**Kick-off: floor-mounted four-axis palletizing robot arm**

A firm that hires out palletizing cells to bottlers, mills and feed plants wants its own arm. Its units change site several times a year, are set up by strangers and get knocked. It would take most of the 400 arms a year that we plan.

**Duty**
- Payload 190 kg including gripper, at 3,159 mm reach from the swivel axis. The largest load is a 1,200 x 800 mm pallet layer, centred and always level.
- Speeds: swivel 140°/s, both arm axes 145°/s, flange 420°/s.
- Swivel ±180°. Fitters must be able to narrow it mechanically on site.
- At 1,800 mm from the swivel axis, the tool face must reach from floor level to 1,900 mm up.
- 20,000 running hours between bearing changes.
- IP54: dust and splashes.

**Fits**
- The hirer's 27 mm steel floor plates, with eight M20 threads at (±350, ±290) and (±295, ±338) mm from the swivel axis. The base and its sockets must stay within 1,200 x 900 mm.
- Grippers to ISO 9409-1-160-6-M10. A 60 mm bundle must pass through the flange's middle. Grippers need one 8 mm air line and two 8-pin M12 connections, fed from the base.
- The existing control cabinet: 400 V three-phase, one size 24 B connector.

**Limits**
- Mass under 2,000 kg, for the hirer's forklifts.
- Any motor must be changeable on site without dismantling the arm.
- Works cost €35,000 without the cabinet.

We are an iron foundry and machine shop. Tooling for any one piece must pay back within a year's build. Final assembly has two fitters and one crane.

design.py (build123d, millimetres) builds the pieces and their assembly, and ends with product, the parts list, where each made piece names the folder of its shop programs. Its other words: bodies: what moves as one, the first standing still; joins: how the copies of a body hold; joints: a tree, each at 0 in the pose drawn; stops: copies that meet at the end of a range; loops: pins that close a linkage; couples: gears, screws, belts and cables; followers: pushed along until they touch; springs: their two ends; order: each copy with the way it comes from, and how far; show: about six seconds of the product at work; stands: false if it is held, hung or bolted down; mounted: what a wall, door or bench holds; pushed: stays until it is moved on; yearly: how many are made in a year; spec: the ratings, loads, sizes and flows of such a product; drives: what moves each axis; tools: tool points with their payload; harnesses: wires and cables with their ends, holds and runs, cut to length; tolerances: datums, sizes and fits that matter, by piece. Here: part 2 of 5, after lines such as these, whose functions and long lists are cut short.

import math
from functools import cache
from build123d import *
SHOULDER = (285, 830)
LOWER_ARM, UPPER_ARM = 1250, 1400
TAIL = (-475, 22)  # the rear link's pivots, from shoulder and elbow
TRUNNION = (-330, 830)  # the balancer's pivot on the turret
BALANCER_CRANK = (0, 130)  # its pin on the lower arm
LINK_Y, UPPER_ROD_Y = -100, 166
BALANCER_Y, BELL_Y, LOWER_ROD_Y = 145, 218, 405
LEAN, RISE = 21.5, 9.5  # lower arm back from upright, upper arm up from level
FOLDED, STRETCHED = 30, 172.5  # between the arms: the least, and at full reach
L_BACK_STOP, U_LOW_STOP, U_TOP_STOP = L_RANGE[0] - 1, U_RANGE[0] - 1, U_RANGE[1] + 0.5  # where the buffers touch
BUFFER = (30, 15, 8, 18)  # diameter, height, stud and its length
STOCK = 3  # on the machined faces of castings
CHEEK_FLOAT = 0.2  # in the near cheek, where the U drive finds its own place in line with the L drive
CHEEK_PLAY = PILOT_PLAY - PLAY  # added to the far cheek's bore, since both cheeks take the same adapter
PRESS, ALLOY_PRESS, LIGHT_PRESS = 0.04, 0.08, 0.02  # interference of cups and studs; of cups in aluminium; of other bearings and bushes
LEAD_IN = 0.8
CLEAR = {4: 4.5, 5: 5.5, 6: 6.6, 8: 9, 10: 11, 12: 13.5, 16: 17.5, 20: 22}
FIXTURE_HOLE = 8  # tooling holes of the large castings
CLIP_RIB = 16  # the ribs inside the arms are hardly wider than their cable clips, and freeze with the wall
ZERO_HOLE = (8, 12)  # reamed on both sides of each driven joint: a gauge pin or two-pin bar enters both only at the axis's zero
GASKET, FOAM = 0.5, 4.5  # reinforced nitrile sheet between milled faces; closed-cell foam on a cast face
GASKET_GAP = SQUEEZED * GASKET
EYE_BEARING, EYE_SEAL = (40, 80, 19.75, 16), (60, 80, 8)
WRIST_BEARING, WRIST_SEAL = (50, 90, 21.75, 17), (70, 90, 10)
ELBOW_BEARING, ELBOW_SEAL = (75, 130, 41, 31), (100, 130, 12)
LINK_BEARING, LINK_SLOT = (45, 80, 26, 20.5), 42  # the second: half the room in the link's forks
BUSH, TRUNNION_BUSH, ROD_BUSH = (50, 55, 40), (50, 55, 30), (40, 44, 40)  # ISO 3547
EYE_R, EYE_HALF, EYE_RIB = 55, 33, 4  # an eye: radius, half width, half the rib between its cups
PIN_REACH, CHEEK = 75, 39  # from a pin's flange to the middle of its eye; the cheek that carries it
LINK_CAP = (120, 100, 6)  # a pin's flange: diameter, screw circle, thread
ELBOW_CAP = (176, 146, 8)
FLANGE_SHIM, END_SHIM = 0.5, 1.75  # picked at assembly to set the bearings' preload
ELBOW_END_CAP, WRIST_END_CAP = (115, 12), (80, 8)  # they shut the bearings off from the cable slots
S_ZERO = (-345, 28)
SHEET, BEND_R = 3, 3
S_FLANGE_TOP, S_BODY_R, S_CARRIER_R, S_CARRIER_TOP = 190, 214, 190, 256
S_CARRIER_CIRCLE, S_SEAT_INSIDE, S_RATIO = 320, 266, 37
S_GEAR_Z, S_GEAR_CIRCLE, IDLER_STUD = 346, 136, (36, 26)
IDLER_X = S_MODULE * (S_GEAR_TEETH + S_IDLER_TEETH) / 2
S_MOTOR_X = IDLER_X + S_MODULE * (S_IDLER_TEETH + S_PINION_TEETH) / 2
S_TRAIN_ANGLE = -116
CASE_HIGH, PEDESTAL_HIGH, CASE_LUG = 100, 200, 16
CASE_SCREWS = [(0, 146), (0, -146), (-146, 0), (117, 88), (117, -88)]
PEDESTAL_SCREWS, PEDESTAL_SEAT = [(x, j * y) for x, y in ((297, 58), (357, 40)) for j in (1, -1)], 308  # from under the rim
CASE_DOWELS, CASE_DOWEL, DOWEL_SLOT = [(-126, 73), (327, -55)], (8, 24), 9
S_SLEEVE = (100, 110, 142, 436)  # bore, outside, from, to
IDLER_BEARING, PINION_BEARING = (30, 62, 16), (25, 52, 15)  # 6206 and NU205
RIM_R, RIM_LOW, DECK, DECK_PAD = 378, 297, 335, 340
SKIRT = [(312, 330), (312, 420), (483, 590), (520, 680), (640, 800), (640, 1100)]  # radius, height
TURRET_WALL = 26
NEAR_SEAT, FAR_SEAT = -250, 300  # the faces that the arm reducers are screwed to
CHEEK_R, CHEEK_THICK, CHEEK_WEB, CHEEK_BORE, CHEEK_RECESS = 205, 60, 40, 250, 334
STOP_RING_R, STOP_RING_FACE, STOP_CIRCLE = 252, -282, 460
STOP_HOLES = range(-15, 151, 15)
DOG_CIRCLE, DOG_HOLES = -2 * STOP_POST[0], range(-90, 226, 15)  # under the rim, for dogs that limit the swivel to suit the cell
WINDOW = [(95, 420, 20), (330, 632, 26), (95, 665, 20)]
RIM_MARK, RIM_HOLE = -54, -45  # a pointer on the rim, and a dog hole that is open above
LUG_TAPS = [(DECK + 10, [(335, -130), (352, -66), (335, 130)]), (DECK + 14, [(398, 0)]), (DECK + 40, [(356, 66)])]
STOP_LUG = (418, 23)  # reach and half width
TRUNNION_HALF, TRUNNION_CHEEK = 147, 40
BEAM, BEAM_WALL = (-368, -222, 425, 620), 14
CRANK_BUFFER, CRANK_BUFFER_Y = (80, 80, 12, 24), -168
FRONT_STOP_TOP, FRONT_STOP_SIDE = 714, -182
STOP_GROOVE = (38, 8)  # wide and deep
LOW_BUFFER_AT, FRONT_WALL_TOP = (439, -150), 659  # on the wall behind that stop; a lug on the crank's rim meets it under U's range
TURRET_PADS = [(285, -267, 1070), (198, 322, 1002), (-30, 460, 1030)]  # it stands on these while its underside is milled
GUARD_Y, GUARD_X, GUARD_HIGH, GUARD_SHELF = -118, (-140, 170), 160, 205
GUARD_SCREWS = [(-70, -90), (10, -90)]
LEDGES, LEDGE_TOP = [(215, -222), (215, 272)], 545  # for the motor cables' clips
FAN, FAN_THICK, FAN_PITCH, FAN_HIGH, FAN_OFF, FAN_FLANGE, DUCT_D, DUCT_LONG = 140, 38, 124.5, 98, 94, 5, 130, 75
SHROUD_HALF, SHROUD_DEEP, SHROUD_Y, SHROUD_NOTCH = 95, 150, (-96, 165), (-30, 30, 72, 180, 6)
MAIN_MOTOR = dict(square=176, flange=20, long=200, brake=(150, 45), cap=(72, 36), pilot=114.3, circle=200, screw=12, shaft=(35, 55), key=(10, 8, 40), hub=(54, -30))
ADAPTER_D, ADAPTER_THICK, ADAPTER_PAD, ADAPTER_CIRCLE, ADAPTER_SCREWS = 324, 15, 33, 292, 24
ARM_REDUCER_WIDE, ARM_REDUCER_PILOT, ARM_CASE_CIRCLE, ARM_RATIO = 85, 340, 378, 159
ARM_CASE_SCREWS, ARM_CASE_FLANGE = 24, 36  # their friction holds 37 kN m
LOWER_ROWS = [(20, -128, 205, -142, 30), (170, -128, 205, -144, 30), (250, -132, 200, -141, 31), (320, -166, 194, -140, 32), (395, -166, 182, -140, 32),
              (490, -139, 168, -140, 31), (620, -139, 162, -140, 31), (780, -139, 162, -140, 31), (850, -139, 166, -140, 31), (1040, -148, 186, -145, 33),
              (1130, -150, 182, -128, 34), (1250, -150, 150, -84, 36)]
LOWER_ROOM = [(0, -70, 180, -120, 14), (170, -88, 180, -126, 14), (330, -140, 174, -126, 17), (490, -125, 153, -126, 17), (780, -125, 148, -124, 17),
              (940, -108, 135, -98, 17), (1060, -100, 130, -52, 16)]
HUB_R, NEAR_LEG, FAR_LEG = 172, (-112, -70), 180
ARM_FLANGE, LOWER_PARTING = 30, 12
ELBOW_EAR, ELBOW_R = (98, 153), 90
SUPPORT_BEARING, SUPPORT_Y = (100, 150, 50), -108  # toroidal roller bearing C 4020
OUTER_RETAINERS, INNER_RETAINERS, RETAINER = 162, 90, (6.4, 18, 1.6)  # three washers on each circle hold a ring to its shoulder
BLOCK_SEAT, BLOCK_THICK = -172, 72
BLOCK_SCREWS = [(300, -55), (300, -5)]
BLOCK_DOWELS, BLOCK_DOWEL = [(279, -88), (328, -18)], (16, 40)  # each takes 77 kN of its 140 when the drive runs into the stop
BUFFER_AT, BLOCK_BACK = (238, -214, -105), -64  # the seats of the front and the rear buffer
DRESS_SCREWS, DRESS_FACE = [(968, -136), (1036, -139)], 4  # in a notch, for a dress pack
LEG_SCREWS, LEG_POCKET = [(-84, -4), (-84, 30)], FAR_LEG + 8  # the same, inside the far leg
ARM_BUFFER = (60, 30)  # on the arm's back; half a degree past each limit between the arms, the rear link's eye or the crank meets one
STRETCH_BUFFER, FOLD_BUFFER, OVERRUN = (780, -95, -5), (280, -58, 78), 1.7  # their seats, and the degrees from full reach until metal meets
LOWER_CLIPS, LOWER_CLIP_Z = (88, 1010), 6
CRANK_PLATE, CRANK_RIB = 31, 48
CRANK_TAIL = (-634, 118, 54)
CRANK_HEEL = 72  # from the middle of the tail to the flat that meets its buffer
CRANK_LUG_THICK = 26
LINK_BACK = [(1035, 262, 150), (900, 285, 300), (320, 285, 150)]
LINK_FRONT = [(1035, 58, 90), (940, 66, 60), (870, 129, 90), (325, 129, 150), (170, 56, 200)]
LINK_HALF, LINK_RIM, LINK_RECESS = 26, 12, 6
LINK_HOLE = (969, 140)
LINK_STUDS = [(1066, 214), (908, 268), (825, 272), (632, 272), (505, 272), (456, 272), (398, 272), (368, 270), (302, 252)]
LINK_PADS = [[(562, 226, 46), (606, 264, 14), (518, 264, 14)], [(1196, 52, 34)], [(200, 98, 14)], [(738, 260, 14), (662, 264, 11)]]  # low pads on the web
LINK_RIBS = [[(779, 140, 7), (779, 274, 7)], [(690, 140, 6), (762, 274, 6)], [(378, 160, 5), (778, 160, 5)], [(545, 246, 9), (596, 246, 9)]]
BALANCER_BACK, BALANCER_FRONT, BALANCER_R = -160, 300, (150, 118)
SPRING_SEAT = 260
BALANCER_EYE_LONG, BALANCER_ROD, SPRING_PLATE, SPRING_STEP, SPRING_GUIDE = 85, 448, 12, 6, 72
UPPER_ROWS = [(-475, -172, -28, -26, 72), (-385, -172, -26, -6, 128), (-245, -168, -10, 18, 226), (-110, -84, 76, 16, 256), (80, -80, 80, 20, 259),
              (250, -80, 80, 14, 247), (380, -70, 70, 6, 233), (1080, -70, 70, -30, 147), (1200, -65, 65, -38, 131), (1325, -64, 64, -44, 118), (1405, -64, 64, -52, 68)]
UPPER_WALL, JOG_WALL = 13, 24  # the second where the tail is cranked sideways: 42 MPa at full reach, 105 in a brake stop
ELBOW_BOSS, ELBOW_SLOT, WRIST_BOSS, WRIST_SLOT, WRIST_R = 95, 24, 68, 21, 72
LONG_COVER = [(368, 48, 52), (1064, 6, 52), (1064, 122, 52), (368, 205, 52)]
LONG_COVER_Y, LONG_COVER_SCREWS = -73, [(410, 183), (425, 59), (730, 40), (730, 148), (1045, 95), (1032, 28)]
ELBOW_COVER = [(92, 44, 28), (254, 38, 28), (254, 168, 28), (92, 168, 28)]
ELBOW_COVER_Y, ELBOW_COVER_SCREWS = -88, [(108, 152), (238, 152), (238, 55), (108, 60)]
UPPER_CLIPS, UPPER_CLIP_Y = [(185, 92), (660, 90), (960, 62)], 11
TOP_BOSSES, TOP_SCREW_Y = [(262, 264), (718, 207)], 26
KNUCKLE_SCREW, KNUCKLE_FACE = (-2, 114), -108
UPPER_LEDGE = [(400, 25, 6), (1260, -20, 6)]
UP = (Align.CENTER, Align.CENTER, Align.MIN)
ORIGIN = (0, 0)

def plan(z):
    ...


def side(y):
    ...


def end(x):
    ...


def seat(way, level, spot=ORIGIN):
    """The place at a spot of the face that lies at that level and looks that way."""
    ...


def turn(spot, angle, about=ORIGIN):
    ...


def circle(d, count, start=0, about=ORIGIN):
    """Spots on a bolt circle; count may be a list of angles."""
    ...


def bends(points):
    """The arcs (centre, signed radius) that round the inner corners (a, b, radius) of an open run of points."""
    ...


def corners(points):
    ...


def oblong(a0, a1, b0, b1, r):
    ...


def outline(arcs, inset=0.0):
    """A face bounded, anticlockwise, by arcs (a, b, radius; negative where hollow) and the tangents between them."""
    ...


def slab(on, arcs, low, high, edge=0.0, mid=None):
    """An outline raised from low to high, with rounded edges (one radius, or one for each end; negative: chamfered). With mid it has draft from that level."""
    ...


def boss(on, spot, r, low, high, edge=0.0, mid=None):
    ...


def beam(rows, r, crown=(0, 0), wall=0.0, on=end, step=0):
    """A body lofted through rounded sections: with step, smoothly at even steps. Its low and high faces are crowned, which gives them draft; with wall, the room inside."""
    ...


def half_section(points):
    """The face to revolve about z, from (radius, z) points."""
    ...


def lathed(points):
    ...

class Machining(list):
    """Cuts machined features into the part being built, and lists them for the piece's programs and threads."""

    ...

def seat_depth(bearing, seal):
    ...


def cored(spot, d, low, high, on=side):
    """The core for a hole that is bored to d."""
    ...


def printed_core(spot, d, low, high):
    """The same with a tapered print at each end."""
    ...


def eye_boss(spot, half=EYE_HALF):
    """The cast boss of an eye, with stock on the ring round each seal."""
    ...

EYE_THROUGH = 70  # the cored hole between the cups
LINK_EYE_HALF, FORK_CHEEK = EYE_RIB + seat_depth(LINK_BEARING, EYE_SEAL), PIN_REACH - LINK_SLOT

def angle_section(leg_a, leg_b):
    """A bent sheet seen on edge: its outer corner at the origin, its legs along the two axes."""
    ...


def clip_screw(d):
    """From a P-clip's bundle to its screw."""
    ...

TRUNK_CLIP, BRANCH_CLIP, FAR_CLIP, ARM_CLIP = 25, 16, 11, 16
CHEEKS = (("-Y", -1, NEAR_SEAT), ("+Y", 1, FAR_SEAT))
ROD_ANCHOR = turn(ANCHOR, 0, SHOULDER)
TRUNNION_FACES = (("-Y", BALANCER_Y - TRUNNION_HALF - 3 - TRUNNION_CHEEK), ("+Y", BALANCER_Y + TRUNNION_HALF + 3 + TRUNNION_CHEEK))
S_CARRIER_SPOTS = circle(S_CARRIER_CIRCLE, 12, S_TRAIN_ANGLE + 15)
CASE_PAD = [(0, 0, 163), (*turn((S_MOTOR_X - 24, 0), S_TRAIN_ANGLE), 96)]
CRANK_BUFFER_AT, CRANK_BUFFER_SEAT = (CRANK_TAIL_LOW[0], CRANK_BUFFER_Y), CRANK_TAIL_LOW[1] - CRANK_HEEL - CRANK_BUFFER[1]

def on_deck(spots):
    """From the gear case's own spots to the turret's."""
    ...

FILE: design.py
@cache
def turret_casting():
    near, far = NEAR_SEAT - CHEEK_THICK, FAR_SEAT + CHEEK_THICK
    (_, near_trunnion), (_, far_trunnion) = TRUNNION_FACES
    lug_face = LOWER_ROD_Y + PIN_REACH
    with BuildPart() as casting:
        # the skirt flares into two cheeks, with a sloping wall between them
        blend = [(SKIRT[0][0] + out, DECK + high) for out, high in ((16, -5), (16, -1), (7, 2), (2, 7), (0, 16))]
        revolve(half_section([(0, SKIRT[0][1]), *blend, *SKIRT[1:], (0, SKIRT[-1][1])]).rotate(Axis.Z, 180), Axis.Z)
        flank = corners([(80, 300, 10), (332, 300, 10), (332, 352, 5), (318, 366, 5), (318, 428, 60), (428, 598, 120), (456, 760, 30), (120, 760, 20), (120, 470, 10), (45, 440, 9), (80, 412, 8)])
        add(slab(side, flank, near + 3, far - 3, 5), mode=Mode.INTERSECT)
        tub = lathed([(0, DECK - 10), (SKIRT[0][0] - TURRET_WALL, DECK - 10), *[(r - TURRET_WALL, z + 12) for r, z in SKIRT[1:]], (0, SKIRT[-1][1] + 12)]).rotate(Axis.Z, 180)
        room = corners([(-60, 290, 20), (292, 290, 20), (292, 436, 60), (400, 606, 40), (408, 660, 8), (600, 660, 20), (600, 900, 20), (-60, 900, 20)])
        add(tub & slab(side, room, NEAR_SEAT - STOCK, FAR_SEAT + STOCK, 12), mode=Mode.SUBTRACT)
        add(slab(side, oblong(380, 600, FRONT_WALL_TOP, 900, 8), NEAR_SEAT - 1, FAR_SEAT + 1), mode=Mode.SUBTRACT)
        add(slab(side, corners([(-20, 412, 12), (165, 470, 30), (322, 630, 26), (-20, 700, 12)]), near - 20, NEAR_SEAT + 30), mode=Mode.SUBTRACT)
        # the far wall runs back to the balancer's trunnion
        wall = [*bends([(-394, 830), (BEAM[0] - 8, BEAM[2] - 10, 30), (-200, BEAM[2] - 24, 30), (-150, 320, 10), (130, 320, 10), (130, 738, 10), (110, 765, 10), (110, 900, 10), (-330, 892)]), (*TRUNNION, 64)]
        add(slab(side, oblong(20, 86, 400, 480, 5), 200, FAR_SEAT + 10), mode=Mode.SUBTRACT)
        add(slab(side, wall, far_trunnion - TRUNNION_CHEEK, far_trunnion - 1, -4))
        add(slab(side, corners(WINDOW), FAR_SEAT - 30, far + 20), mode=Mode.SUBTRACT)
        add(slab(side, corners([(-100, 440, 30), (10, 440, 30), (10, 720, 30), (-215, 740, 30)]), FAR_SEAT - 30, far + 20), mode=Mode.SUBTRACT)
        for way, sign, level in CHEEKS:
            ring = [(0, -STOCK), (166, -STOCK), (166, STOCK + 1), (CHEEK_R, STOCK + 1), (CHEEK_R, 34), (CHEEK_R - 5, 46), (CHEEK_R - 14, 55), (CHEEK_R - 24, CHEEK_THICK), (0, CHEEK_THICK)]
            add(seat(way, level, SHOULDER) * lathed(ring).rotate(Axis.Z, 180))
        # ring for the lower arm's optional stops, and the fixed stop under it, which the buffer meets just past the range
        sector = Solid.extrude(side(near) * Face(Wire.make_polygon([SHOULDER, *circle(800, (-22, 40, 105, 168), about=SHOULDER)])), (0, 100, 0))
        add(boss(side, SHOULDER, STOP_RING_R, STOP_RING_FACE, NEAR_SEAT - STOCK - 2, (4, 0)) & sector)
        add(slab(side, corners([(415, 602, 10), (532, 686, 12), (532, FRONT_STOP_TOP, 5), (440, FRONT_STOP_TOP, 7)]), STOP_RING_FACE + 6, FRONT_STOP_SIDE, 4))
        (wide, deep), y = STOP_GROOVE, BUFFER_AT[1]
        add(slab(end, oblong(y - wide / 2, y + wide / 2, FRONT_STOP_TOP - deep, FRONT_STOP_TOP + deep, 3), 430, 540), mode=Mode.SUBTRACT)
        (x, y), r = LOW_BUFFER_AT, BUFFER[0] / 2 + 2
        bracket = [(416, 600, 4), (x + r, FRONT_WALL_TOP - 24, 8), (x + r, FRONT_WALL_TOP, 3), (416, FRONT_WALL_TOP, 3)]
        add(slab(side, corners(bracket), FRONT_STOP_SIDE - 8, y + r, 2))
        add(slab(side, corners([(420, 640, 10), (524, 690, 10), (514, 745, 10), (440, 760, 10)]), STOP_RING_FACE + 2, NEAR_SEAT - 8, 4))
        tip = BLOCK_BACK + BUFFER[1]  # the rear stop lies behind the ring
        rear_stop = [(*turn(spot, 90 - L_BACK_STOP, SHOULDER), 4) for spot in ((200, tip), (256, tip), (247, 12), (238, 34), (200, 34))]
        add(slab(side, corners(rear_stop), STOP_RING_FACE + 12, -194, 3))
        for way, sign, level in CHEEKS:
            add(seat(way, level, SHOULDER) * lathed([(167, STOCK - 1), (167, -125), (CHEEK_R + 7, -125), (CHEEK_R + 7, STOCK - 1)]), mode=Mode.SUBTRACT)
            hole = [(0, -10), (CHEEK_BORE / 2 - STOCK, -10), (CHEEK_BORE / 2 - STOCK, CHEEK_WEB + STOCK), (CHEEK_RECESS / 2, CHEEK_WEB + STOCK), (CHEEK_RECESS / 2, 70), (0, 70)]
            add(seat(way, level, SHOULDER) * lathed(hole), mode=Mode.SUBTRACT)
        # deck, with the lugs on its rim
        low, roof, inner, pilot = S_CARRIER_TOP - 6, DECK - 29, S_SEAT_INSIDE / 2, S_CARRIER_R - STOCK
        reducer_seat = [(0, roof), (inner - 5, roof), (inner, roof - 5), (inner, low + STOCK), (pilot, low + STOCK), (pilot, low), (197, low)]
        apron = [(197, roof - 3), (202, roof + 2), (214, roof + 2), (219, roof - 3), (219, low), (230, low), (233, low + 3), (233, RIM_LOW - 3), (236, RIM_LOW)]
        with BuildSketch(side(0)) as deck:
            Polygon(*reducer_seat, *apron, (RIM_R - 3, RIM_LOW), (RIM_R, RIM_LOW + 3), (RIM_R, DECK), (0, DECK), align=None)
            chamfer(deck.vertices().sort_by_distance((RIM_R, DECK, 0))[0], 4)
        revolve(axis=Axis.Z)
        add(slab(plan, corners([(300, -165, 8), (345, -165, 10), (388, -50, 30), (388, 50, 30), (345, 165, 10), (300, 165, 8)]), RIM_LOW + 4, DECK + 10, (-3, 4)))
        add(slab(plan, oblong(360, STOP_LUG[0], -STOP_LUG[1], STOP_LUG[1], 5), RIM_LOW - 6, DECK + 14, (-3, 4)))
        add(slab(plan, oblong(334, 378, 44, 88, 8), DECK - 20, DECK + 40, (0, 5)))
        add(slab(plan, [(*turn((r, 0), RIM_MARK), 7) for r in (RIM_R - 40, RIM_R - 5)], DECK - 12, DECK + 7, (0, 3)))
        add(slab(plan, CASE_PAD, DECK - 12, DECK_PAD + STOCK))
        add(boss(plan, ORIGIN, 84, 200, 400), mode=Mode.SUBTRACT)
        # ledges for the cable clips, near trunnion bracket and the lower rod's anchor
        for x, y in LEDGES:
            out = math.copysign(1, y)
            ledge = [(y - 14 * out, LEDGE_TOP - 26, 6), (y + 36 * out, LEDGE_TOP - 40, 6), (y + 36 * out, LEDGE_TOP, 6), (y - 14 * out, LEDGE_TOP, 4)]
            add(slab(end, corners(ledge[::int(out)]), x - 12, x + 48, -2))
        add(slab(side, [*bends([(-394, 830), (-372, 320, 10), (-205, 320, 10), (BEAM[1] + 8, BEAM[3] + 8, 30), (-268, 690, 60), (-268, 830)]), (*TRUNNION, 64)], near_trunnion + 1, near_trunnion + TRUNNION_CHEEK, -4))
        add(slab(side, oblong(*BEAM, 26), near_trunnion + 10, far_trunnion - 10))
        add(slab(side, [(x, z, r - BEAM_WALL) for x, z, r in oblong(*BEAM, 26)], near_trunnion - 10, far_trunnion + 10), mode=Mode.SUBTRACT)
        (x, y), top = CRANK_BUFFER_AT, CRANK_BUFFER_SEAT
        add(slab(end, corners([(near_trunnion + 16, 370, 8), (near_trunnion + 16, top - 6, 8), (y - 30, top - 6, 8), (y - 30, top - 40, 20)]), x - 14, x + 14, -4))
        add(slab(plan, [(x, y, CRANK_BUFFER[0] / 2 + 2), (BEAM[1] - 40, near_trunnion + 14, 10), (x - 12, near_trunnion + 14, 10)], top - 22, top, (-4, -2)))
        add(boss(side, TRUNNION, 61, near_trunnion - STOCK, near_trunnion + 10))
        add(boss(side, TRUNNION, 61, far_trunnion - 10, far_trunnion + STOCK))
        add(slab(end, oblong(310, lug_face - 2, 864, 896, 8), ROD_ANCHOR[0] - 50, ROD_ANCHOR[0] + 50, -4))
        add(slab(end, corners([(310, 735, 8), (lug_face - 12, 858, 20), (lug_face - 12, 884, 7), (310, 884, 8)]), ROD_ANCHOR[0] - 16, ROD_ANCHOR[0] + 16, -4))
        add(slab(side, [(*ROD_ANCHOR, 64), (ROD_ANCHOR[0] - 44, 878, 14), (ROD_ANCHOR[0] + 44, 878, 14)], lug_face - CHEEK, lug_face - 1, -4))
        add(boss(side, ROD_ANCHOR, 61, lug_face - 10, lug_face + STOCK))
        for x, y, root in TURRET_PADS:
            add(slab(plan, oblong(x - 20, x + 20, y - 9, y + 9, 5), root, SHOULDER[1] + STOP_RING_R + 1))
        add([cored(TRUNNION, 60, near_trunnion, far_trunnion), cored(ROD_ANCHOR, EYE_SEAL[0], lug_face - CHEEK, lug_face)], mode=Mode.SUBTRACT)
    return casting.part


@cache
def make_turret():
    with BuildPart() as turret, Machining("Turret") as cut:
        add(turret_casting())
        cut.drill("-Z", RIM_LOW, circle(DOG_CIRCLE, (-90, 225)) + circle(540, (105, 130)), FIXTURE_HOLE, 42, "fixture")  # the last two then drain the deck
        cut.drill("+Z", DECK_PAD + STOCK, circle(188, 12), FIXTURE_HOLE, 38, "fixture")  # afterwards grease ways to the reducer
        cut.drill("-Y", STOP_RING_FACE, circle(STOP_CIRCLE, [a for a in STOP_HOLES if a != 135], about=SHOULDER), FIXTURE_HOLE, 32, "fixture")
        cut.face("-Z", S_CARRIER_TOP, [ORIGIN], 2 * (S_CARRIER_R - STOCK - 1), STOCK + 1, inner=S_SEAT_INSIDE)
        cut.bore("-Z", S_CARRIER_TOP - 6, [ORIGIN], 2 * S_CARRIER_R, 6, cored=2 * (S_CARRIER_R - STOCK - 1))
        cut.face("-Z", PEDESTAL_SEAT, on_deck(PEDESTAL_SCREWS), 20, PEDESTAL_SEAT - RIM_LOW + 1)
        cut.drill("+Z", DECK_PAD, on_deck(PEDESTAL_SCREWS), CLEAR[10], DECK_PAD - PEDESTAL_SEAT + 1)
        cut.tap("-Z", RIM_LOW, circle(DOG_CIRCLE, DOG_HOLES), 16, 24, 28)
        cut.pad(DECK_PAD, CASE_PAD)
        cut.face("+Z", DECK_PAD - 22, S_CARRIER_SPOTS, 26, 23)
        cut.drill("+Z", DECK_PAD - 22, S_CARRIER_SPOTS, CLEAR[16], 66)
        cut.bore("+Z", DECK_PAD, on_deck([(IDLER_X, 0)]), IDLER_STUD[0], IDLER_STUD[1] + 1)
        cut.bore("+Z", DECK_PAD, on_deck([(S_MOTOR_X, 0)]), PINION_BEARING[1] - LIGHT_PRESS, PINION_BEARING[2])
        cut.bore("+Z", DECK_PAD - PINION_BEARING[2], on_deck([(S_MOTOR_X, 0)]), PINION_BEARING[1] - 8, 3, lead=0)
        cut.tap("+Z", DECK_PAD, on_deck(CASE_SCREWS), 10, 22)
        cut.tap("+Z", LEDGE_TOP, [(x + clip_screw(d), y) for (x, y), d in zip(LEDGES, (BRANCH_CLIP, FAR_CLIP))], 6, 13)
        cut.drill("+Z", DECK_PAD, on_deck(CASE_DOWELS), CASE_DOWEL[0], 14, "ream")
        for way, sign, level in CHEEKS:
            cut.face(way, level + sign * CHEEK_WEB, [SHOULDER], ADAPTER_D + 4, inner=CHEEK_BORE - 10)
            cut.bore(way, level + sign * CHEEK_WEB, [SHOULDER], CHEEK_BORE + (CHEEK_FLOAT if sign < 0 else CHEEK_PLAY), CHEEK_WEB + STOCK + 1, cored=CHEEK_BORE - 2 * STOCK)
            cut.take(Pos(0, 0, -8) * Solid.make_cylinder(168, 8), "back", way, level, [SHOULDER], d=336, inner=CHEEK_BORE)
            cut.drill(way, level + sign * CHEEK_WEB, circle(ADAPTER_CIRCLE, ADAPTER_SCREWS, 0, SHOULDER), CLEAR[12], CHEEK_WEB + 2)
        cut.tap("-Y", STOP_RING_FACE, circle(STOP_CIRCLE, STOP_HOLES, about=SHOULDER), 16, 32, countersink=22)
        cut.drill("+Z", DECK, circle(DOG_CIRCLE, [RIM_HOLE]), 12, 12)
        cut.tap("+Z", CRANK_BUFFER_SEAT, [CRANK_BUFFER_AT], CRANK_BUFFER[2], CRANK_BUFFER[3] + 4)
        cut.tap("+Z", FRONT_WALL_TOP, [LOW_BUFFER_AT], BUFFER[2], BUFFER[3] + 2)
        for level, spots in LUG_TAPS:
            cut.tap("+Z", level, spots, 8, 12)
        for way, level in TRUNNION_FACES:
            cut.pin_seat(way, level, TRUNNION, LINK_CAP, 60, TRUNNION_CHEEK)
        cut.pin_seat("+Y", LOWER_ROD_Y + PIN_REACH, ROD_ANCHOR, LINK_CAP, EYE_SEAL[0], CHEEK)
        cut.drill("-Z", RIM_LOW, [S_ZERO], ZERO_HOLE[0], DECK - RIM_LOW + 3, "ream")
        cut.zero_hole("+X", SHOULDER[0] + CHEEK_R, (FAR_SEAT + 19, SHOULDER[1]))
        cut.zero_hole("+X", SHOULDER[0] + STOP_RING_R - 2, (STOP_RING_FACE + 15, SHOULDER[1] + 30))
    return turret.part


def case_outline(wall, tip, neck=()):
    """Round centre gear, idler and pinion, so far outside their room; neck: the hollow arc between the last two."""
    flank = [(117, 98, wall - 31), (IDLER_X, 0, 96 + wall), *neck]
    return [(0, 0, 120 + wall), *[(x, -y, r) for x, y, r in flank], (S_MOTOR_X, 0, tip), *flank[::-1]]


MOTOR_SQUARE = -S_TRAIN_ANGLE  # the swivel motor stands square to the turret
CASE_NIPPLE = (190, 0)
CASE_VENT, CASE_VENT_X = (44, 163), S_MOTOR_X + 72  # opened for the first fill only
CASE_RIM, CASE_ROOM = case_outline(11, 66), case_outline(0, 40, [(299, 53, -15)])
CASE_LUGS = [[(x, y, 14), (x, 0.6 * y, 22) if x > 100 else (0.75 * x, 0.75 * y, 22)] for x, y in CASE_SCREWS + CASE_DOWELS[:1]]


@cache
def gear_case_casting():
    """Stands on the deck's pad; x runs from the swivel axis to the motor."""
    motor = (S_MOTOR_X, 0)
    with BuildPart() as casting:
        add(slab(plan, CASE_RIM, -STOCK, CASE_HIGH, (0, 6), mid=-STOCK))
        add(boss(plan, motor, 70, -STOCK, 160))
        add(boss(plan, motor, 80, 146, 180, (5, 0)))
        add(boss(end, CASE_VENT, 9, S_MOTOR_X + 50, CASE_VENT_X))
        add(Pos(*motor) * slab(plan, oblong(-86, 86, -86, 86, 18), 174, PEDESTAL_HIGH + STOCK, (6, 0)).rotate(Axis.Z, MOTOR_SQUARE))
        for lug in CASE_LUGS:
            add(slab(plan, lug, -STOCK, CASE_LUG, (0, 3), mid=-STOCK))
        add(slab(plan, CASE_ROOM, -STOCK - 1, CASE_HIGH - 16, (0, 8), mid=-STOCK - 1), mode=Mode.SUBTRACT)
        add(boss(plan, motor, MAIN_MOTOR["pilot"] / 2 - 5, 40, PEDESTAL_HIGH + 10), mode=Mode.SUBTRACT)
        add(boss(plan, ORIGIN, S_SLEEVE[0] / 2 + 16, CASE_HIGH - 1, CASE_HIGH + 10, (0, 4)))  # a rounded mouth for the harness
        add(boss(plan, ORIGIN, S_SLEEVE[0] / 2, 40, CASE_HIGH + 20), mode=Mode.SUBTRACT)
        fillet(casting.edges().sort_by_distance((0, 0, CASE_HIGH + 10))[0], 10)
    return casting.part


@cache
def make_gear_case():
    motor = (S_MOTOR_X, 0)
    with BuildPart() as case, Machining("Gear case") as cut:
        add(gear_case_casting())
        cut.drill("+Z", CASE_HIGH, [turn(spot, -S_TRAIN_ANGLE) for spot in GUARD_SCREWS], 6.8, 20, "fixture")
        cut.drill("+Z", CASE_HIGH, [CASE_NIPPLE], 5, 20, "fixture")
        cut.flat("-Z", GASKET_GAP, [(115, 0)], 570, 334)
        cut.bore("-Z", CASE_HIGH - 16, [ORIGIN], S_SLEEVE[1] + 0.4, S_SLEEVE[3] - DECK_PAD - CASE_HIGH + 16.2, cored=S_SLEEVE[0])
        cut.drill("-Z", GASKET_GAP, CASE_SCREWS, CLEAR[10], CASE_LUG + 1)
        cut.drill("-Z", GASKET_GAP, CASE_DOWELS[1:], CASE_DOWEL[0], CASE_LUG + 3, "ream")
        cut.slot("-Z", GASKET_GAP, *CASE_DOWELS, CASE_DOWEL[0], DOWEL_SLOT, CASE_LUG + 1)
        cut.face("+Z", PEDESTAL_HIGH, [motor], 236, inner=96)
        cut.motor_seat(PEDESTAL_HIGH, motor, MAIN_MOTOR)
        cut.tap("+Z", PEDESTAL_HIGH, circle(MAIN_MOTOR["circle"], 4, 45 + MOTOR_SQUARE, motor), 12, 30)
        cut.tap("+Z", CASE_HIGH, [turn(spot, -S_TRAIN_ANGLE) for spot in GUARD_SCREWS], 8, 19)
        cut.tap("-Z", GASKET_GAP, PEDESTAL_SCREWS, 10, 22)
        cut.grease_way("+Z", CASE_HIGH, [CASE_NIPPLE], 20)
        cut.tap("+X", CASE_VENT_X, [CASE_VENT], 8, 11, 54, pitch=1)
    return case.part


def make_case_gasket():
    with BuildPart() as gasket:
        with BuildSketch():
            add([outline(arcs) for arcs in (CASE_RIM, *CASE_LUGS)])
            add(outline(CASE_ROOM), mode=Mode.SUBTRACT)
            with Locations(*CASE_SCREWS, *PEDESTAL_SCREWS, *CASE_DOWELS):
                Circle(CLEAR[10] / 2, mode=Mode.SUBTRACT)
        extrude(amount=GASKET)
    return gasket.part


GUARD_FOOT, GUARD_TAB = (-95, 35, 44), (110, GUARD_X[1], 135)  # from, to, reach
GUARD_CLIP_X = 140


@cache
def make_cable_guard():
    """Stands on the gear case and shields the cables; its shelf carries their clip."""
    bend = SHEET + BEND_R
    with BuildPart() as guard:
        with BuildSketch(side(GUARD_Y)):
            Polygon((GUARD_X[0], 2 * bend), (GUARD_X[1], 2 * bend), (GUARD_X[1], GUARD_SHELF - 2 * bend), (GUARD_TAB[0] - 5, GUARD_SHELF - 2 * bend),
                    (GUARD_TAB[0] - 5, GUARD_HIGH), (GUARD_X[0], GUARD_HIGH), align=None)
        extrude(amount=-SHEET)
        extrude(end(GUARD_FOOT[0]) * Pos(GUARD_Y, 0) * angle_section(GUARD_FOOT[2], 3 * bend), GUARD_FOOT[1] - GUARD_FOOT[0], dir=(1, 0, 0))
        extrude(end(GUARD_TAB[0]) * Pos(GUARD_Y, GUARD_SHELF) * Rot(0, 0, -90) * angle_section(3 * bend, GUARD_TAB[2]), GUARD_TAB[1] - GUARD_TAB[0], dir=(1, 0, 0))
        with Locations(*GUARD_SCREWS):
            Cylinder(CLEAR[8] / 2, SHEET, align=UP, mode=Mode.SUBTRACT)
        plain_holes("+Z", GUARD_SHELF, [(GUARD_CLIP_X, -clip_screw(TRUNK_CLIP))], CLEAR[6], SHEET)
    return guard.part


FAN_SCREWS = [(i * FAN_PITCH / 2, j * FAN_PITCH / 2) for i in (1, -1) for j in (1, -1)]
FAN_PLATE_SCREWS = [(i * 42, z) for i in (1, -1) for z in (-82, 88)]  # on the motor's side


def fan_openings():
    with BuildSketch() as openings:
        add(outline(oblong(*SHROUD_NOTCH)))
        Circle(60)
        with Locations(*FAN_PLATE_SCREWS):
            Circle(CLEAR[6] / 2)
    return openings.sketch


@cache
def make_fan_plate():
    """Drawn about the fan's axis, with a notch for the motor's plug; its wings lead the air along the motor's sides."""
    low, high = SHROUD_Y
    with BuildPart() as plate:
        extrude(side(low) * Pos(SHROUD_HALF, SHEET) * Rot(0, 0, 180) * angle_section(SHROUD_HALF, SHROUD_DEEP), high - low, dir=(0, 1, 0))
        mirror(about=Plane.YZ)
        extrude(fan_openings(), SHEET, dir=(0, 0, 1), mode=Mode.SUBTRACT)
    return plate.part


def make_fan_flange():
    with BuildPart() as flange, Machining("Fan flange") as cut:
        with BuildSketch():
            RectangleRounded(FAN + 4, FAN + 4, 8)
            Circle(60, mode=Mode.SUBTRACT)
        extrude(amount=FAN_FLANGE)
        cut.tap("+Z", FAN_FLANGE, FAN_SCREWS, 4, FAN_FLANGE + 2)
    return flange.part


def tube(outside, wall, long):
    with BuildPart() as part:
        with BuildSketch():
            Circle(outside / 2)
            Circle(outside / 2 - wall, mode=Mode.SUBTRACT)
        extrude(amount=long)
    return part.part


def make_fan_duct():
    return tube(DUCT_D, SHEET, DUCT_LONG)


# ================================================================ lower arm, crank, rear link
ELBOW = (LOWER_ARM, 0)
ARM_FACE, CRANK_FACE = FAR_SEAT - ARM_REDUCER_WIDE, NEAR_SEAT + ARM_REDUCER_WIDE
ARM_BOLTS = circle(ARM_CASE_CIRCLE, ARM_CASE_SCREWS, 180 / ARM_CASE_SCREWS)
BALANCER_LUG, PILOT_DEEP = BALANCER_Y - 42, 6
SUPPORT_END = SUPPORT_Y + SUPPORT_BEARING[2]
KEEPER, KEEPER_SEAT = (0, BALANCER_LUG + 10), BALANCER_CRANK[1] + 45  # the screw that locks the balancer's pin


@cache
def lower_arm_body():
    return beam(LOWER_ROWS, 14, crown=(11, 4), step=45)


@cache
def lower_arm_room():
    return beam(LOWER_ROOM, 14, crown=(8, 3))


def lower_arm_holes():
    return [printed_core(ORIGIN, SUPPORT_BEARING[1] - 8, NEAR_LEG[0], SUPPORT_END + 6), printed_core(BALANCER_CRANK, BUSH[0], BALANCER_LUG, ARM_FACE - PILOT_DEEP),
            printed_core(ELBOW, ELBOW_SEAL[0], -ELBOW_EAR[1], ELBOW_EAR[1])]


@cache
def lower_arm_casting():
    with BuildPart() as casting:
        add(lower_arm_body())
        add(boss(side, ORIGIN, HUB_R + 2, NEAR_LEG[0] - 1, ARM_FACE - 4, (8, 0), mid=LOWER_PARTING))
        add(boss(side, ORIGIN, CHEEK_R, ARM_FACE - ARM_FLANGE - 1, ARM_FACE + STOCK, (3, 0), mid=LOWER_PARTING))
        add(boss(side, ELBOW, ELBOW_R + 3, FLANGE_SHIM - ELBOW_EAR[1] - STOCK, ELBOW_EAR[1] + STOCK, mid=LOWER_PARTING))
        add(slab(side, oblong(262, 352, -110, 22, 14), BLOCK_SEAT - STOCK, -120, mid=LOWER_PARTING))  # pad for the stop block
        add(slab(end, oblong(-180, -119, DRESS_FACE, 70, 4), 955, 1049, 3), mode=Mode.SUBTRACT)
        add(boss(plan, (762, -42), 11, -157, -138, (3, 0)))
        add(lower_arm_room(), mode=Mode.SUBTRACT)
        add(boss(side, ORIGIN, HUB_R + 5, -140, NEAR_LEG[0] - 1, mid=-140), mode=Mode.SUBTRACT)  # room for the crank's rib
        # the back is dented for the upper arm's tail, which lies there at full reach, and has the seats of two buffers
        (x, z), (_, y, floor) = turn(TAIL, STRETCHED + OVERRUN - 180, ELBOW), STRETCH_BUFFER
        add([slab(side, corners([(x - 80, 25, 2), (x - 26, 1, 40), (x + 30, 1, 40), (x + 150, 19, 2), (x + 150, 25, 2)]), -129, -10),
             slab(plan, corners([(x - 46, -131, 12), (x + 46, -131, 12), (x + 46, y + 46, 45), (x - 46, y + 46, 45)]), floor - 16, 22, (10, 0)), boss(plan, FOLD_BUFFER[:2], 35, 24, FOLD_BUFFER[2], (0, 3))])
        add([boss(side, (x, z), EYE_R + 1, -160, -21), slab(side, corners([(x, 15, 2), (x + 86, 27, 100), (x + 190, 38, 2), (x + 190, 60, 2), (x, 60, 2)]), -160, -20),
             slab(side, corners([(1030, 34, 2), (1100, 25, 100), (1150, 20, 4), (1150, 60, 2), (1030, 60, 2)]), -141, -90),
             boss(plan, STRETCH_BUFFER[:2], 34, floor, 60), boss(plan, FOLD_BUFFER[:2], 21, 0, FOLD_BUFFER[2] - 16, (0, 6))], mode=Mode.SUBTRACT)
        # the foot is open between its legs, with an arch in front
        foot = corners([(-230, -230, 14), (-30, -230, 14), (-30, -156, 8), (45, -148, 60), (100, -112, 30), (100, 0, 14), (68, 0, 8), (68, 230, 14), (-230, 230, 14)])
        add(slab(side, foot, NEAR_LEG[1] - 2, FAR_LEG + 2, 6), mode=Mode.SUBTRACT)
        add(slab(side, oblong(40, 230, 36, 230, 14), NEAR_LEG[1] - 1, FAR_LEG + 1, 6), mode=Mode.SUBTRACT)
        add(slab(plan, corners([(-70, -48, 14), (20, -48, 60), (112, -66, 36), (112, 62, 36), (-70, 92, 14)]), -220, -90), mode=Mode.SUBTRACT)
        add(slab(side, [(*spot, r) for spot, r in zip(LEG_SCREWS, (15, 22))], FAR_LEG - 5, LEG_POCKET, (0, 3)), mode=Mode.SUBTRACT)
        # the fork's root is scooped for the folded upper arm, and open for the cables
        fork = corners([(760, -220, 14), (1400, -220, 14), (1400, 120, 14), (1010, 120, 14), (1010, 42, 14), (1149, 17, 14), (1140, -20, 30), (1085, -64, 60), (950, -118, 300), (760, -158, 14)])
        add(slab(side, fork, -ELBOW_EAR[0], ELBOW_EAR[0], 10), mode=Mode.SUBTRACT)
        add(slab(plan, oblong(952, 1072, -52, 40, 8), -160, -20), mode=Mode.SUBTRACT)
        add(slab(end, oblong(-36, 36, -42, 12, 10), 1030, 1180), mode=Mode.SUBTRACT)
        # the near leg, the root and the far ear are cored out to an even wall
        groove = seat("+Y", NEAR_LEG[0] + 28) * lathed([(104, 0), (140, 0), (148, 8), (148, 16), (96, 16), (96, 8)])
        add(groove, mode=Mode.SUBTRACT)
        add(boss(side, ORIGIN, 99, NEAR_LEG[0] + 5, SUPPORT_END + 6, (0, 5)))
        add(slab(side, corners([(1000, -62, 12), (1075, -48, 30), (1126, -10, 9), (1126, 10, 9), (1000, 15, 12)]), -104, 120, 6), mode=Mode.SUBTRACT)
        add(slab(side, corners([(930, -124, 20), (1050, -127, 60), (1170, -96, 14), (1170, 16, 14), (930, 16, 20)]), ELBOW_EAR[1] - 4, 200, (5, 0), mid=200)
            - boss(side, ELBOW, ELBOW_R + 4, 140, ELBOW_EAR[1] + STOCK + 1), mode=Mode.SUBTRACT)
        add(boss(side, ELBOW, ELBOW_R + 28, ELBOW_EAR[1] + STOCK, 200), mode=Mode.SUBTRACT)
        # lugs for the balancer's pin, and ribs for the cable clips
        add(slab(side, [(*BALANCER_CRANK, 44), (88, 32, 13), (230, 28, 9)], BALANCER_LUG, BALANCER_Y - 22, 3))
        add(boss(plan, KEEPER, 8, KEEPER_SEAT - 8, KEEPER_SEAT))
        add(boss(side, BALANCER_CRANK, 40, BALANCER_Y + 22, FAR_LEG + 10, (3, 0)))
        for x in LOWER_CLIPS:
            add(slab(plan, oblong(x - CLIP_RIB / 2, x + CLIP_RIB / 2, -10, 28, 6), LOWER_CLIP_Z, 24, (1, 0)))
        add(boss(side, ORIGIN, ARM_REDUCER_PILOT / 2 - STOCK, ARM_FACE - PILOT_DEEP - 1, ARM_FACE + STOCK + 1, mid=ARM_FACE + STOCK + 1), mode=Mode.SUBTRACT)
        add(lower_arm_holes(), mode=Mode.SUBTRACT)
    return casting.part

@cache
def make_lower_arm():
    with BuildPart() as arm, Machining("Lower arm") as cut:
        add(lower_arm_casting())
        cut.drill("+Y", ARM_FACE - PILOT_DEEP - 1, circle(104, 6, 30), FIXTURE_HOLE, 28, "fixture")
        for way, level in (("-Y", FLANGE_SHIM - ELBOW_EAR[1]), ("+Y", ELBOW_EAR[1])):
            cut.pin_seat(way, level, ELBOW, ELBOW_CAP, ELBOW_SEAL[0], ELBOW_EAR[1] - ELBOW_EAR[0])
        cut.face("+Y", ARM_FACE, [ORIGIN], 2 * CHEEK_R + 6, inner=ARM_REDUCER_PILOT - 10)
        cut.bore("+Y", ARM_FACE, [ORIGIN], ARM_REDUCER_PILOT, PILOT_DEEP, cored=ARM_REDUCER_PILOT - 2 * STOCK)
        cut.bore("+Y", ARM_FACE - PILOT_DEEP, [BALANCER_CRANK], 62, 6, cored=BUSH[0] - 2 * STOCK, lead=0)  # room for the tool's nut
        cut.bore("+Y", ARM_FACE - 12, [BALANCER_CRANK], BUSH[0], ARM_FACE - 11 - BALANCER_LUG, cored=BUSH[0] - 2 * STOCK)
        cut.tap("+Y", ARM_FACE, ARM_BOLTS, 12, 22, ARM_FLANGE + 8)
        cut.drill("+Z", KEEPER_SEAT, [KEEPER], CLEAR[8], 22)
        cut.zero_hole("-Z", -CHEEK_R, (0, ARM_FACE - ARM_FLANGE / 2))
        cut.face("-Y", NEAR_LEG[0] - 1, [ORIGIN], SUPPORT_BEARING[1] + 20, inner=SUPPORT_BEARING[1] - 16)
        cut.bore("-Y", NEAR_LEG[0] - 1, [ORIGIN], SUPPORT_BEARING[1] - LIGHT_PRESS, SUPPORT_END - NEAR_LEG[0] + 1, cored=SUPPORT_BEARING[1] - 14)
        cut.face("-Y", SUPPORT_Y, circle(OUTER_RETAINERS, 3, 60), RETAINER[1] + 2, SUPPORT_Y - NEAR_LEG[0] + 2)
        cut.tap("-Y", SUPPORT_Y, circle(OUTER_RETAINERS, 3, 60), 6, 13)
        cut.flat("-Y", BLOCK_SEAT, [(307, -44)], 100, 142)
        cut.tap("-Y", BLOCK_SEAT, BLOCK_SCREWS, 16, 48)
        cut.tap("-Z", LOWER_CLIP_Z, [(x, clip_screw(ARM_CLIP)) for x in LOWER_CLIPS], 6, 12)
        cut.tap("+Z", DRESS_FACE, DRESS_SCREWS, 8, 15)
        cut.tap("+Y", ARM_FACE - PILOT_DEEP - 1, LEG_SCREWS, 8, ARM_FACE - PILOT_DEEP - LEG_POCKET + 2)
        cut.bore("-Y", BLOCK_SEAT, BLOCK_DOWELS, BLOCK_DOWEL[0], BLOCK_DOWEL[1] / 2)
        for *spot, level in (STRETCH_BUFFER, FOLD_BUFFER):
            cut.tap("+Z", level, [spot], 10, 20)
    return arm.part


@cache
def stop_block_casting():
    face = BLOCK_SEAT - BLOCK_THICK
    with BuildPart() as casting:
        head = corners([(270, -82, 8), (330, -88, 12), (346, -20, 30), (332, 30, 26), (272, 30, 22)])
        add(slab(side, head, face, BLOCK_SEAT + STOCK, (5, 0), mid=BLOCK_SEAT + STOCK))
        add(slab(side, oblong(222, 292, BUFFER_AT[2] - STOCK - 1, -62, 9), face + 2, BLOCK_SEAT + STOCK, (4, 0), mid=BLOCK_SEAT + STOCK))
        add(slab(side, [(312, 15, 10), (328, 66, 8)], BLOCK_SEAT - 44, BLOCK_SEAT + STOCK, (4, 0), mid=BLOCK_SEAT + STOCK))  # dog for an optional limit switch
    return casting.part


@cache
def make_stop_block():
    with BuildPart() as block, Machining("Stop block") as cut:
        add(stop_block_casting())
        cut.flat("+Y", BLOCK_SEAT, [(284, -17)], 140, 202)
        cut.drill("+Y", BLOCK_SEAT, BLOCK_SCREWS, CLEAR[16], BLOCK_THICK + 1)
        cut.bore("+Y", BLOCK_SEAT, BLOCK_DOWELS, BLOCK_DOWEL[0], BLOCK_DOWEL[1] / 2 + 1)
        cut.face("-Y", BLOCK_SEAT - 48, BLOCK_SCREWS, 26, BLOCK_THICK - 47)
        cut.flat("-Z", BUFFER_AT[2], [(257, BLOCK_SEAT - 35)], 84, 88)
        cut.tap("-Z", BUFFER_AT[2], [BUFFER_AT[:2]], BUFFER[2], BUFFER[3] + 2)
        cut.face("+Z", BLOCK_BACK, [BUFFER_AT[:2]], BUFFER[0] + 2)
        cut.tap("+Z", BLOCK_BACK, [BUFFER_AT[:2]], BUFFER[2], BUFFER[3] + 2)
    return block.part


@cache
def crank_casting():
    face, inner = LINK_Y - PIN_REACH, LINK_Y + LINK_SLOT
    with BuildPart() as casting:
        lever = [*bends([(-475, -40), (-290, -60, 200), (-140, -132, 10), (-140, 31, 10), (-320, 55, 120), (-490, 168, 80), (-634, 172)]), CRANK_TAIL, (*TAIL, 64)]
        add(slab(side, lever, face + 1, face + CHEEK, 5))
        add(slab(side, [(*TAIL, EYE_R + 13), (*turn((250, 0), 90 + LEAN - RISE, TAIL), EYE_R + 13)], face + FORK_CHEEK, inner, (4, 0)), mode=Mode.SUBTRACT)  # the eye's way in
        add(boss(side, CRANK_TAIL[:2], CRANK_TAIL[2] - 4, face - 4, face + 10, (3, 0)))
        heel = [(*turn(spot, -U_TOP_STOP, CRANK_TAIL[:2]), 6) for spot in ((-40, -CRANK_HEEL), (64, -CRANK_HEEL), (50, -12), (-47, -12))]
        add(slab(side, corners(heel), face - 2, face + CHEEK + 2, 2))
        add(slab(side, [(*TAIL, 58), (-262, -34, 24)], inner, inner + FORK_CHEEK, 5))
        add(slab(side, [(-372, -22, 20), (-264, -34, 21)], face + 20, inner + 14))
        add(boss(side, TAIL, 61, face - STOCK, face + 10))
        # a rib from the fork to the spigot bears the offset pull of the rear link: 47 kN with the arms stretched out; 110 kN and 240 MPa in a brake stop
        rib = [(0, 0, 96), *bends([(-34, 90), (-200, 30, 200), (-330, 42, 30), (-330, -50, 14), (-280, -60, 100), (-150, -118, 80), (14, -95)])]
        add(slab(side, rib, face + 20, CRANK_FACE + CRANK_RIB, (0, 5)))
        # the anvil that meets the lower arm's buffer when the arms fold
        x, z = FOLD_BUFFER[0], FOLD_BUFFER[2] + ARM_BUFFER[1]
        anvil = [(*turn(spot, 180.5 - FOLDED), 8) for spot in ((x - 36, z), (x + 36, z), (x + 36, z + 90), (x - 56, z + 52))]
        add(slab(side, corners(anvil), face + 22, inner + FORK_CHEEK - 1, (0, 3)))
        add(boss(side, (-314, 2), 18, face + 28, inner + FORK_CHEEK + 1, (8, 0)), mode=Mode.SUBTRACT)
        add(boss(side, ORIGIN, CHEEK_R + 12, face - 20, CRANK_FACE + 1, (0, 10)), mode=Mode.SUBTRACT)
        add(boss(side, ORIGIN, CHEEK_R, CRANK_FACE - STOCK, CRANK_FACE + CRANK_PLATE, (0, 4)))
        # the lug that meets the turret's buffer under U's range
        x, y, z = LOW_BUFFER_AT[0] + BUFFER[0] / 2 + 2 - SHOULDER[0], LOW_BUFFER_AT[1], FRONT_WALL_TOP + BUFFER[1] - SHOULDER[1]
        lug = [(*turn(spot, -U_LOW_STOP), 4) for spot in ((x - 66, z), (x, z), (x + 18, z + 106))]
        add(slab(side, corners(lug), y - CRANK_LUG_THICK / 2, y + CRANK_LUG_THICK / 2, 2))
        add(boss(side, ORIGIN, 58, CRANK_FACE + 10, SUPPORT_Y + STOCK))
        add(boss(side, ORIGIN, SUPPORT_BEARING[0] / 2 + STOCK, SUPPORT_Y, SUPPORT_END + STOCK))
        add(boss(side, ORIGIN, 28, CRANK_FACE + CRANK_PLATE, SUPPORT_END + STOCK + 1, (8, 0)), mode=Mode.SUBTRACT)
        add(boss(side, ORIGIN, ARM_REDUCER_PILOT / 2 - STOCK, CRANK_FACE - 10, CRANK_FACE + PILOT_DEEP + 1), mode=Mode.SUBTRACT)
        add(cored(TAIL, EYE_SEAL[0], face, inner + FORK_CHEEK), mode=Mode.SUBTRACT)
    return casting.part


@cache
def make_crank():
    face = LINK_Y - PIN_REACH
    r, high = (SUPPORT_BEARING[0] + LIGHT_PRESS) / 2, SUPPORT_BEARING[2]
    with BuildPart() as crank, Machining("Crank") as cut:
        add(crank_casting())
        cut.drill("-Y", face + 1, [(-520, 130), (-346, 46), (-240, -15)], FIXTURE_HOLE, 66, "fixture")
        cut.drill("+Y", CRANK_FACE + CRANK_PLATE, ARM_BOLTS[1:7:5] + ARM_BOLTS[17::5], FIXTURE_HOLE, CRANK_PLATE + STOCK + 1, "fixture")  # afterwards tapped for the bolts
        cut.face("-Y", CRANK_FACE, [ORIGIN], 2 * CHEEK_R + 6, inner=ARM_REDUCER_PILOT - 10)
        cut.bore("-Y", CRANK_FACE, [ORIGIN], ARM_REDUCER_PILOT, PILOT_DEEP, cored=ARM_REDUCER_PILOT - 2 * STOCK)
        cut.tap("-Y", CRANK_FACE, ARM_BOLTS, 12, 22, 25)
        cut.zero_hole("+X", CHEEK_R, (CRANK_FACE + 14, 0))
        cut.pin_seat("-Y", face, TAIL, LINK_CAP, EYE_SEAL[0], FORK_CHEEK)
        cut.tap("-Y", face - 4, circle(70, 4, 45, CRANK_TAIL[:2]), 10, 20)
        cut.bore("+Y", LINK_Y + PIN_REACH, [TAIL], EYE_SEAL[0], FORK_CHEEK + 1, cored=EYE_SEAL[0] - 2 * STOCK)
        cut.face("+Y", SUPPORT_END, [ORIGIN], SUPPORT_BEARING[0] + 4 * STOCK, inner=50)
        cut.tap("+Y", SUPPORT_END, circle(INNER_RETAINERS, 3, 60), 6, 13)
        spigot = lathed([(r, 0), (r + 18, 0), (r + 18, high + 1), (r - LEAD_IN - 1, high + 1), (r, high - LEAD_IN)])
        cut.take(spigot, "spigot", "+Y", SUPPORT_Y, [ORIGIN], d=2 * r, high=high, lead=LEAD_IN)
    return crank.part


LINK_NIPPLES = (("-X", -EYE_R), ("+X", LOWER_ARM + EYE_R))


def link_outline():
    return [(0, 0, EYE_R - 3), *bends([(28, -44), *LINK_FRONT[::-1], (LOWER_ARM - 30, -52)]), (LOWER_ARM, 0, EYE_R - 3), *bends([(LOWER_ARM + 36, 42), *LINK_BACK, (-30, 44)])]


@cache
def rear_link_body():
    panel = corners([(120, 40, 8), (322, 129 + LINK_RIM, 160), (874, 129 + LINK_RIM, 100), (945, 78, 50), (1040, 70, 100), (1165, -5, 12), (1200, 86, 12),
                     (1030, 262 - LINK_RIM, 140), (900, 285 - LINK_RIM, 290), (324, 285 - LINK_RIM, 140), (80, 104, 8)])
    with BuildPart() as body:
        add(slab(side, link_outline(), -LINK_HALF, LINK_HALF, 5, mid=0))
        add(slab(side, panel, -LINK_HALF - 1, LINK_RECESS - LINK_HALF, (0, 4), mid=-LINK_HALF - 1), mode=Mode.SUBTRACT)
        add(slab(side, panel, LINK_HALF - LINK_RECESS, LINK_HALF + 1, (4, 0), mid=LINK_HALF + 1), mode=Mode.SUBTRACT)
        add(boss(side, LINK_HOLE, 42, 1 - LINK_HALF, LINK_HALF - 1, 3, mid=0))
        for k, rib in enumerate(LINK_RIBS):
            add(slab(side, rib, 2 + k / 4 - LINK_HALF, LINK_HALF - 2 - k / 4, 3, mid=0))
        add([slab(side, pad, 4 - LINK_HALF, LINK_HALF - 4, 1.5, mid=0) for pad in LINK_PADS])
        add([boss(side, spot, 7, -LINK_HALF - 2, LINK_HALF + 2, 1.5, mid=0) for spot in LINK_STUDS])
        add(eye_boss(ORIGIN, LINK_EYE_HALF) + eye_boss(ELBOW, LINK_EYE_HALF))
    return body.part


def eye_core(spot):
    return boss(side, spot, EYE_THROUGH / 2 + 1, -60, 60, mid=0)


@cache
def make_rear_link():
    with BuildPart() as link, Machining("Rear link") as cut:
        add(rear_link_body())
        add([eye_core(ORIGIN), eye_core(ELBOW), boss(side, LINK_HOLE, 26, -60, 60, mid=0)], mode=Mode.SUBTRACT)
        cut.drill("-Y", LINK_RECESS - LINK_HALF, [(170, 115), (1140, 90)], FIXTURE_HOLE, 2 * LINK_HALF, "fixture")
        for way, level in LINK_NIPPLES:
            cut.grease_way(way, level, [ORIGIN], 22)
        for spot in (ORIGIN, ELBOW):
            cut.bearing_seats(spot, 0, LINK_EYE_HALF, LINK_BEARING, EYE_SEAL, EYE_THROUGH)
    return link.part


# ================================================================ balancer
BALANCER_COVER_CIRCLE, BALANCER_COVER = 256, 18


@cache
def balancer_case_casting():
    """Drawn about its trunnions; x runs toward the lower arm."""
    back, (large, small) = BALANCER_BACK - STOCK, BALANCER_R
    with BuildPart() as casting:
        with BuildSketch() as section:
            Polygon((back, 0), (BALANCER_FRONT, 0), (BALANCER_FRONT, 45), (SPRING_SEAT + 24, 55), (SPRING_SEAT + 24, small), (back + 30, large), (back, large), align=None)
            fillet(section.vertices().sort_by_distance((SPRING_SEAT + 24, small, 0))[0], 20)
        revolve(axis=Axis.X)
        add(boss(side, ORIGIN, 52, -TRUNNION_HALF - STOCK, TRUNNION_HALF + STOCK))
        for low, high in ((-160, -116), (116, 160)):
            add(slab(side, oblong(70, 250, -70, 70, 26), low, high, 8), mode=Mode.SUBTRACT)
        add(Rot(0, 90, 0) * lathed([(0, back - 5), (112, back - 5), (112, back + 40), (105, back + 100), (103, SPRING_SEAT - 5), (99, SPRING_SEAT), (0, SPRING_SEAT)]), mode=Mode.SUBTRACT)
        add(cored(ORIGIN, ROD_BUSH[1], SPRING_SEAT, BALANCER_FRONT, end), mode=Mode.SUBTRACT)
        add(slab(side, corners([(-120, -168, 10), (220, -146, 10), (220, -112, 8), (-120, -125, 8)]), -10, 10, 4))  # keel
    return casting.part


@cache
def make_balancer_case():
    with BuildPart() as case, Machining("Balancer case") as cut:
        add(balancer_case_casting())
        cut.drill("+X", SPRING_SEAT + 24, circle(150, 4, 45), FIXTURE_HOLE, 26, "fixture")  # vents
        cut.drill("-Y", -10, [(-40, -153), (190, -137)], FIXTURE_HOLE, 22, "fixture")
        cut.face("-X", BALANCER_BACK, [ORIGIN], 2 * BALANCER_R[0] + 6, inner=216)
        cut.bore("-X", BALANCER_BACK, [ORIGIN], 230, 8, cored=224)
        cut.tap("-X", BALANCER_BACK, circle(BALANCER_COVER_CIRCLE, 8, 22.5), 10, 20)
        cut.bore("+X", BALANCER_FRONT, [ORIGIN], ROD_BUSH[1], BALANCER_FRONT - SPRING_SEAT + 1, cored=ROD_BUSH[1] - 2 * STOCK)
        for way, sign in (("-Y", -1), ("+Y", 1)):
            cut.face(way, sign * TRUNNION_HALF, [ORIGIN], 110)
            cut.bore(way, sign * TRUNNION_HALF, [ORIGIN], TRUNNION_BUSH[1], TRUNNION_BUSH[2] + 1)
    return case.part


@cache
def make_balancer_eye():
    """Drawn about its pin"""
    with BuildPart() as eye, Machining("Balancer eye") as cut:
        add(balancer_eye_body())
        add(cored(ORIGIN, BUSH[1], -20, 20), mode=Mode.SUBTRACT)
        cut.bore("-Y", -BUSH[2] / 2, [ORIGIN], BUSH[1], BUSH[2] + 1, cored=BUSH[1] - 2 * STOCK)
        cut.flat("-X", -BALANCER_EYE_LONG, [ORIGIN], 56, 70)
        cut.tap("-X", -BALANCER_EYE_LONG, [ORIGIN], 20, 36)
    return eye.part


def balancer_eye_body():
    back = -BALANCER_EYE_LONG - STOCK + 6
    return slab(side, [(0, 0, 44), (back, 20, 6), (back, -20, 6)], -BUSH[2] / 2, BUSH[2] / 2, 2, mid=0)


# ================================================================ upper arm and levelling linkage
WRIST = (UPPER_ARM, 0)
COVERS = ((LONG_COVER, LONG_COVER_Y), (ELBOW_COVER, ELBOW_COVER_Y))
# Each elbow and wrist bearing is greased from behind, across the shoulder of its cup
ARM_NIPPLES = (("-X", -ELBOW_R - 1.5, [(j * (ELBOW_BOSS - seat_depth(ELBOW_BEARING, ELBOW_SEAL) - 1), 0) for j in (-1, 1)]),
               ("-Z", 2 - WRIST_R, [(UPPER_ARM, j * (WRIST_BOSS - seat_depth(WRIST_BEARING, WRIST_SEAL) - 1)) for j in (-1, 1)]))


@cache
def upper_arm_body():
    with BuildPart() as body:
        add(beam(UPPER_ROWS, 13, crown=(4, 4), step=45))
        add([slab(side, UPPER_LEDGE, LONG_COVER_Y + 0.5, -60, (2, 0), mid=0), slab(side, UPPER_LEDGE, 60, -LONG_COVER_Y - 0.5, (0, 2), mid=0)])
    return body.part


@cache
def upper_arm_room():
    thick = JOG_WALL - UPPER_WALL
    jog = [(x, y0 + thick, y1 - thick, z0 + thick, z1 - 3) for x, y0, y1, z0, z1 in (*UPPER_ROWS[2:4], (-70, -83, 77, 17, 257))]
    rows = [(-430, -147, -53, -14, 98), (-385, -147, -53, -6, 128), (-300, -156, -29, 15, 187), *jog, *UPPER_ROWS[4:-2], (1310, -58, 58, -40, 116)]
    return beam(rows, 10, crown=(3, 3), wall=UPPER_WALL)


@cache
def upper_arm_bosses():
    """Those of the three pivots, the lug under the wrist's end, and pads for dress pack, covers and cable clips."""
    face, knuckle = LINK_Y - PIN_REACH, [(0, 0, ELBOW_R - 1), (70, 120, 26), (-70, 118, 26)]
    return [slab(side, knuckle, 1 - ELBOW_BOSS, -62, (6, 0), mid=0), slab(side, knuckle, 62, ELBOW_BOSS - 1, (0, 6), mid=0),
            slab(side, [(0, 0, ELBOW_R + 2), (80, 34, 14), (0, 0, ELBOW_R + 2), (-80, 34, 14)], -66, 66, mid=0),
            boss(side, ORIGIN, 76, -ELBOW_BOSS - STOCK, -80, mid=0), boss(side, ORIGIN, 76, 80, ELBOW_BOSS + STOCK, mid=0),
            boss(side, WRIST, WRIST_R - 1, 1 - WRIST_BOSS, WRIST_BOSS - 1, 4, mid=0), boss(side, WRIST, 57, -WRIST_BOSS - STOCK, WRIST_BOSS + STOCK, mid=0),
            boss(side, TAIL, 62, face - STOCK, face + FORK_CHEEK + 2, mid=0), boss(side, TAIL, EYE_R - 1, face + 10, LINK_Y + PIN_REACH, (0, 4)),
            slab(side, corners([(1306, -88, 8), (1362, -98, 8), (1362, -36, 8), (1306, -36, 8)]), -58, 2, (4, 0), mid=0),
            *[slab(plan, [(x, -TOP_SCREW_Y, 24), (x, TOP_SCREW_Y, 24)], top - 28, top, (0, 8)) for x, top in TOP_BOSSES],
            slab(side, oblong(-24, 20, 98, 130, 6), KNUCKLE_FACE, -90, (3, 0), mid=0), slab(side, [(-300, 34, 6), (-266, 40, 8)], -175, -160, (3, 0), mid=0),
            *[slab(side, [(a, b, r + 3) for a, b, r in corners(cover)], level - STOCK, -52, mid=0) for cover, level in COVERS],
            *[slab(side, [(x, z - 2, CLIP_RIB / 2), (x, z + clip_screw(ARM_CLIP) + 2, CLIP_RIB / 2)], UPPER_CLIP_Y, 63 if x > 380 else 73, (1, 0), mid=ELBOW_BOSS) for x, z in UPPER_CLIPS]]


@cache
def upper_arm_openings():
    """The windows under the covers; slots for the rear link, and for the cables at elbow and wrist; the holes of those three pivots."""
    link_slot = corners([(-600, -80, 10), (-352, -80, 10), (-408, 30, 60), (-425, 160, 10), (-600, 160, 10)])
    elbow_slot = corners([(-130, -140, 14), (150, -140, 14), (150, 100, 14), (-70, 100, 14), (-70, 4, 8), (-130, 4, 14)])
    wrist_slot = corners([(1290, -22, 10), (1375, -22, 20), (1420, -100, 10), (1520, -100, 10), (1520, 150, 10), (1345, 150, 10), (1330, 92, 10), (1290, 92, 10)])
    windows = [slab(side, [(a, b, r - 23) for a, b, r in corners([(a, b, 52) for a, b, _ in cover])], level - 35, -45, mid=0) for cover, level in COVERS]
    slots = [slab(side, link_slot, LINK_Y - LINK_SLOT, LINK_Y + LINK_SLOT, 4, mid=LINK_Y), slab(side, elbow_slot, -ELBOW_SLOT - 1, ELBOW_SLOT + 1, 6, mid=0),
             slab(side, wrist_slot, -WRIST_SLOT, WRIST_SLOT, 5, mid=0)]
    holes = [printed_core(TAIL, EYE_SEAL[0], LINK_Y - PIN_REACH, LINK_Y + PIN_REACH), printed_core(ORIGIN, ELBOW_END_CAP[0], -ELBOW_BOSS, ELBOW_BOSS),
             printed_core(WRIST, WRIST_END_CAP[0], -WRIST_BOSS, WRIST_BOSS)]
    return windows, slots, holes
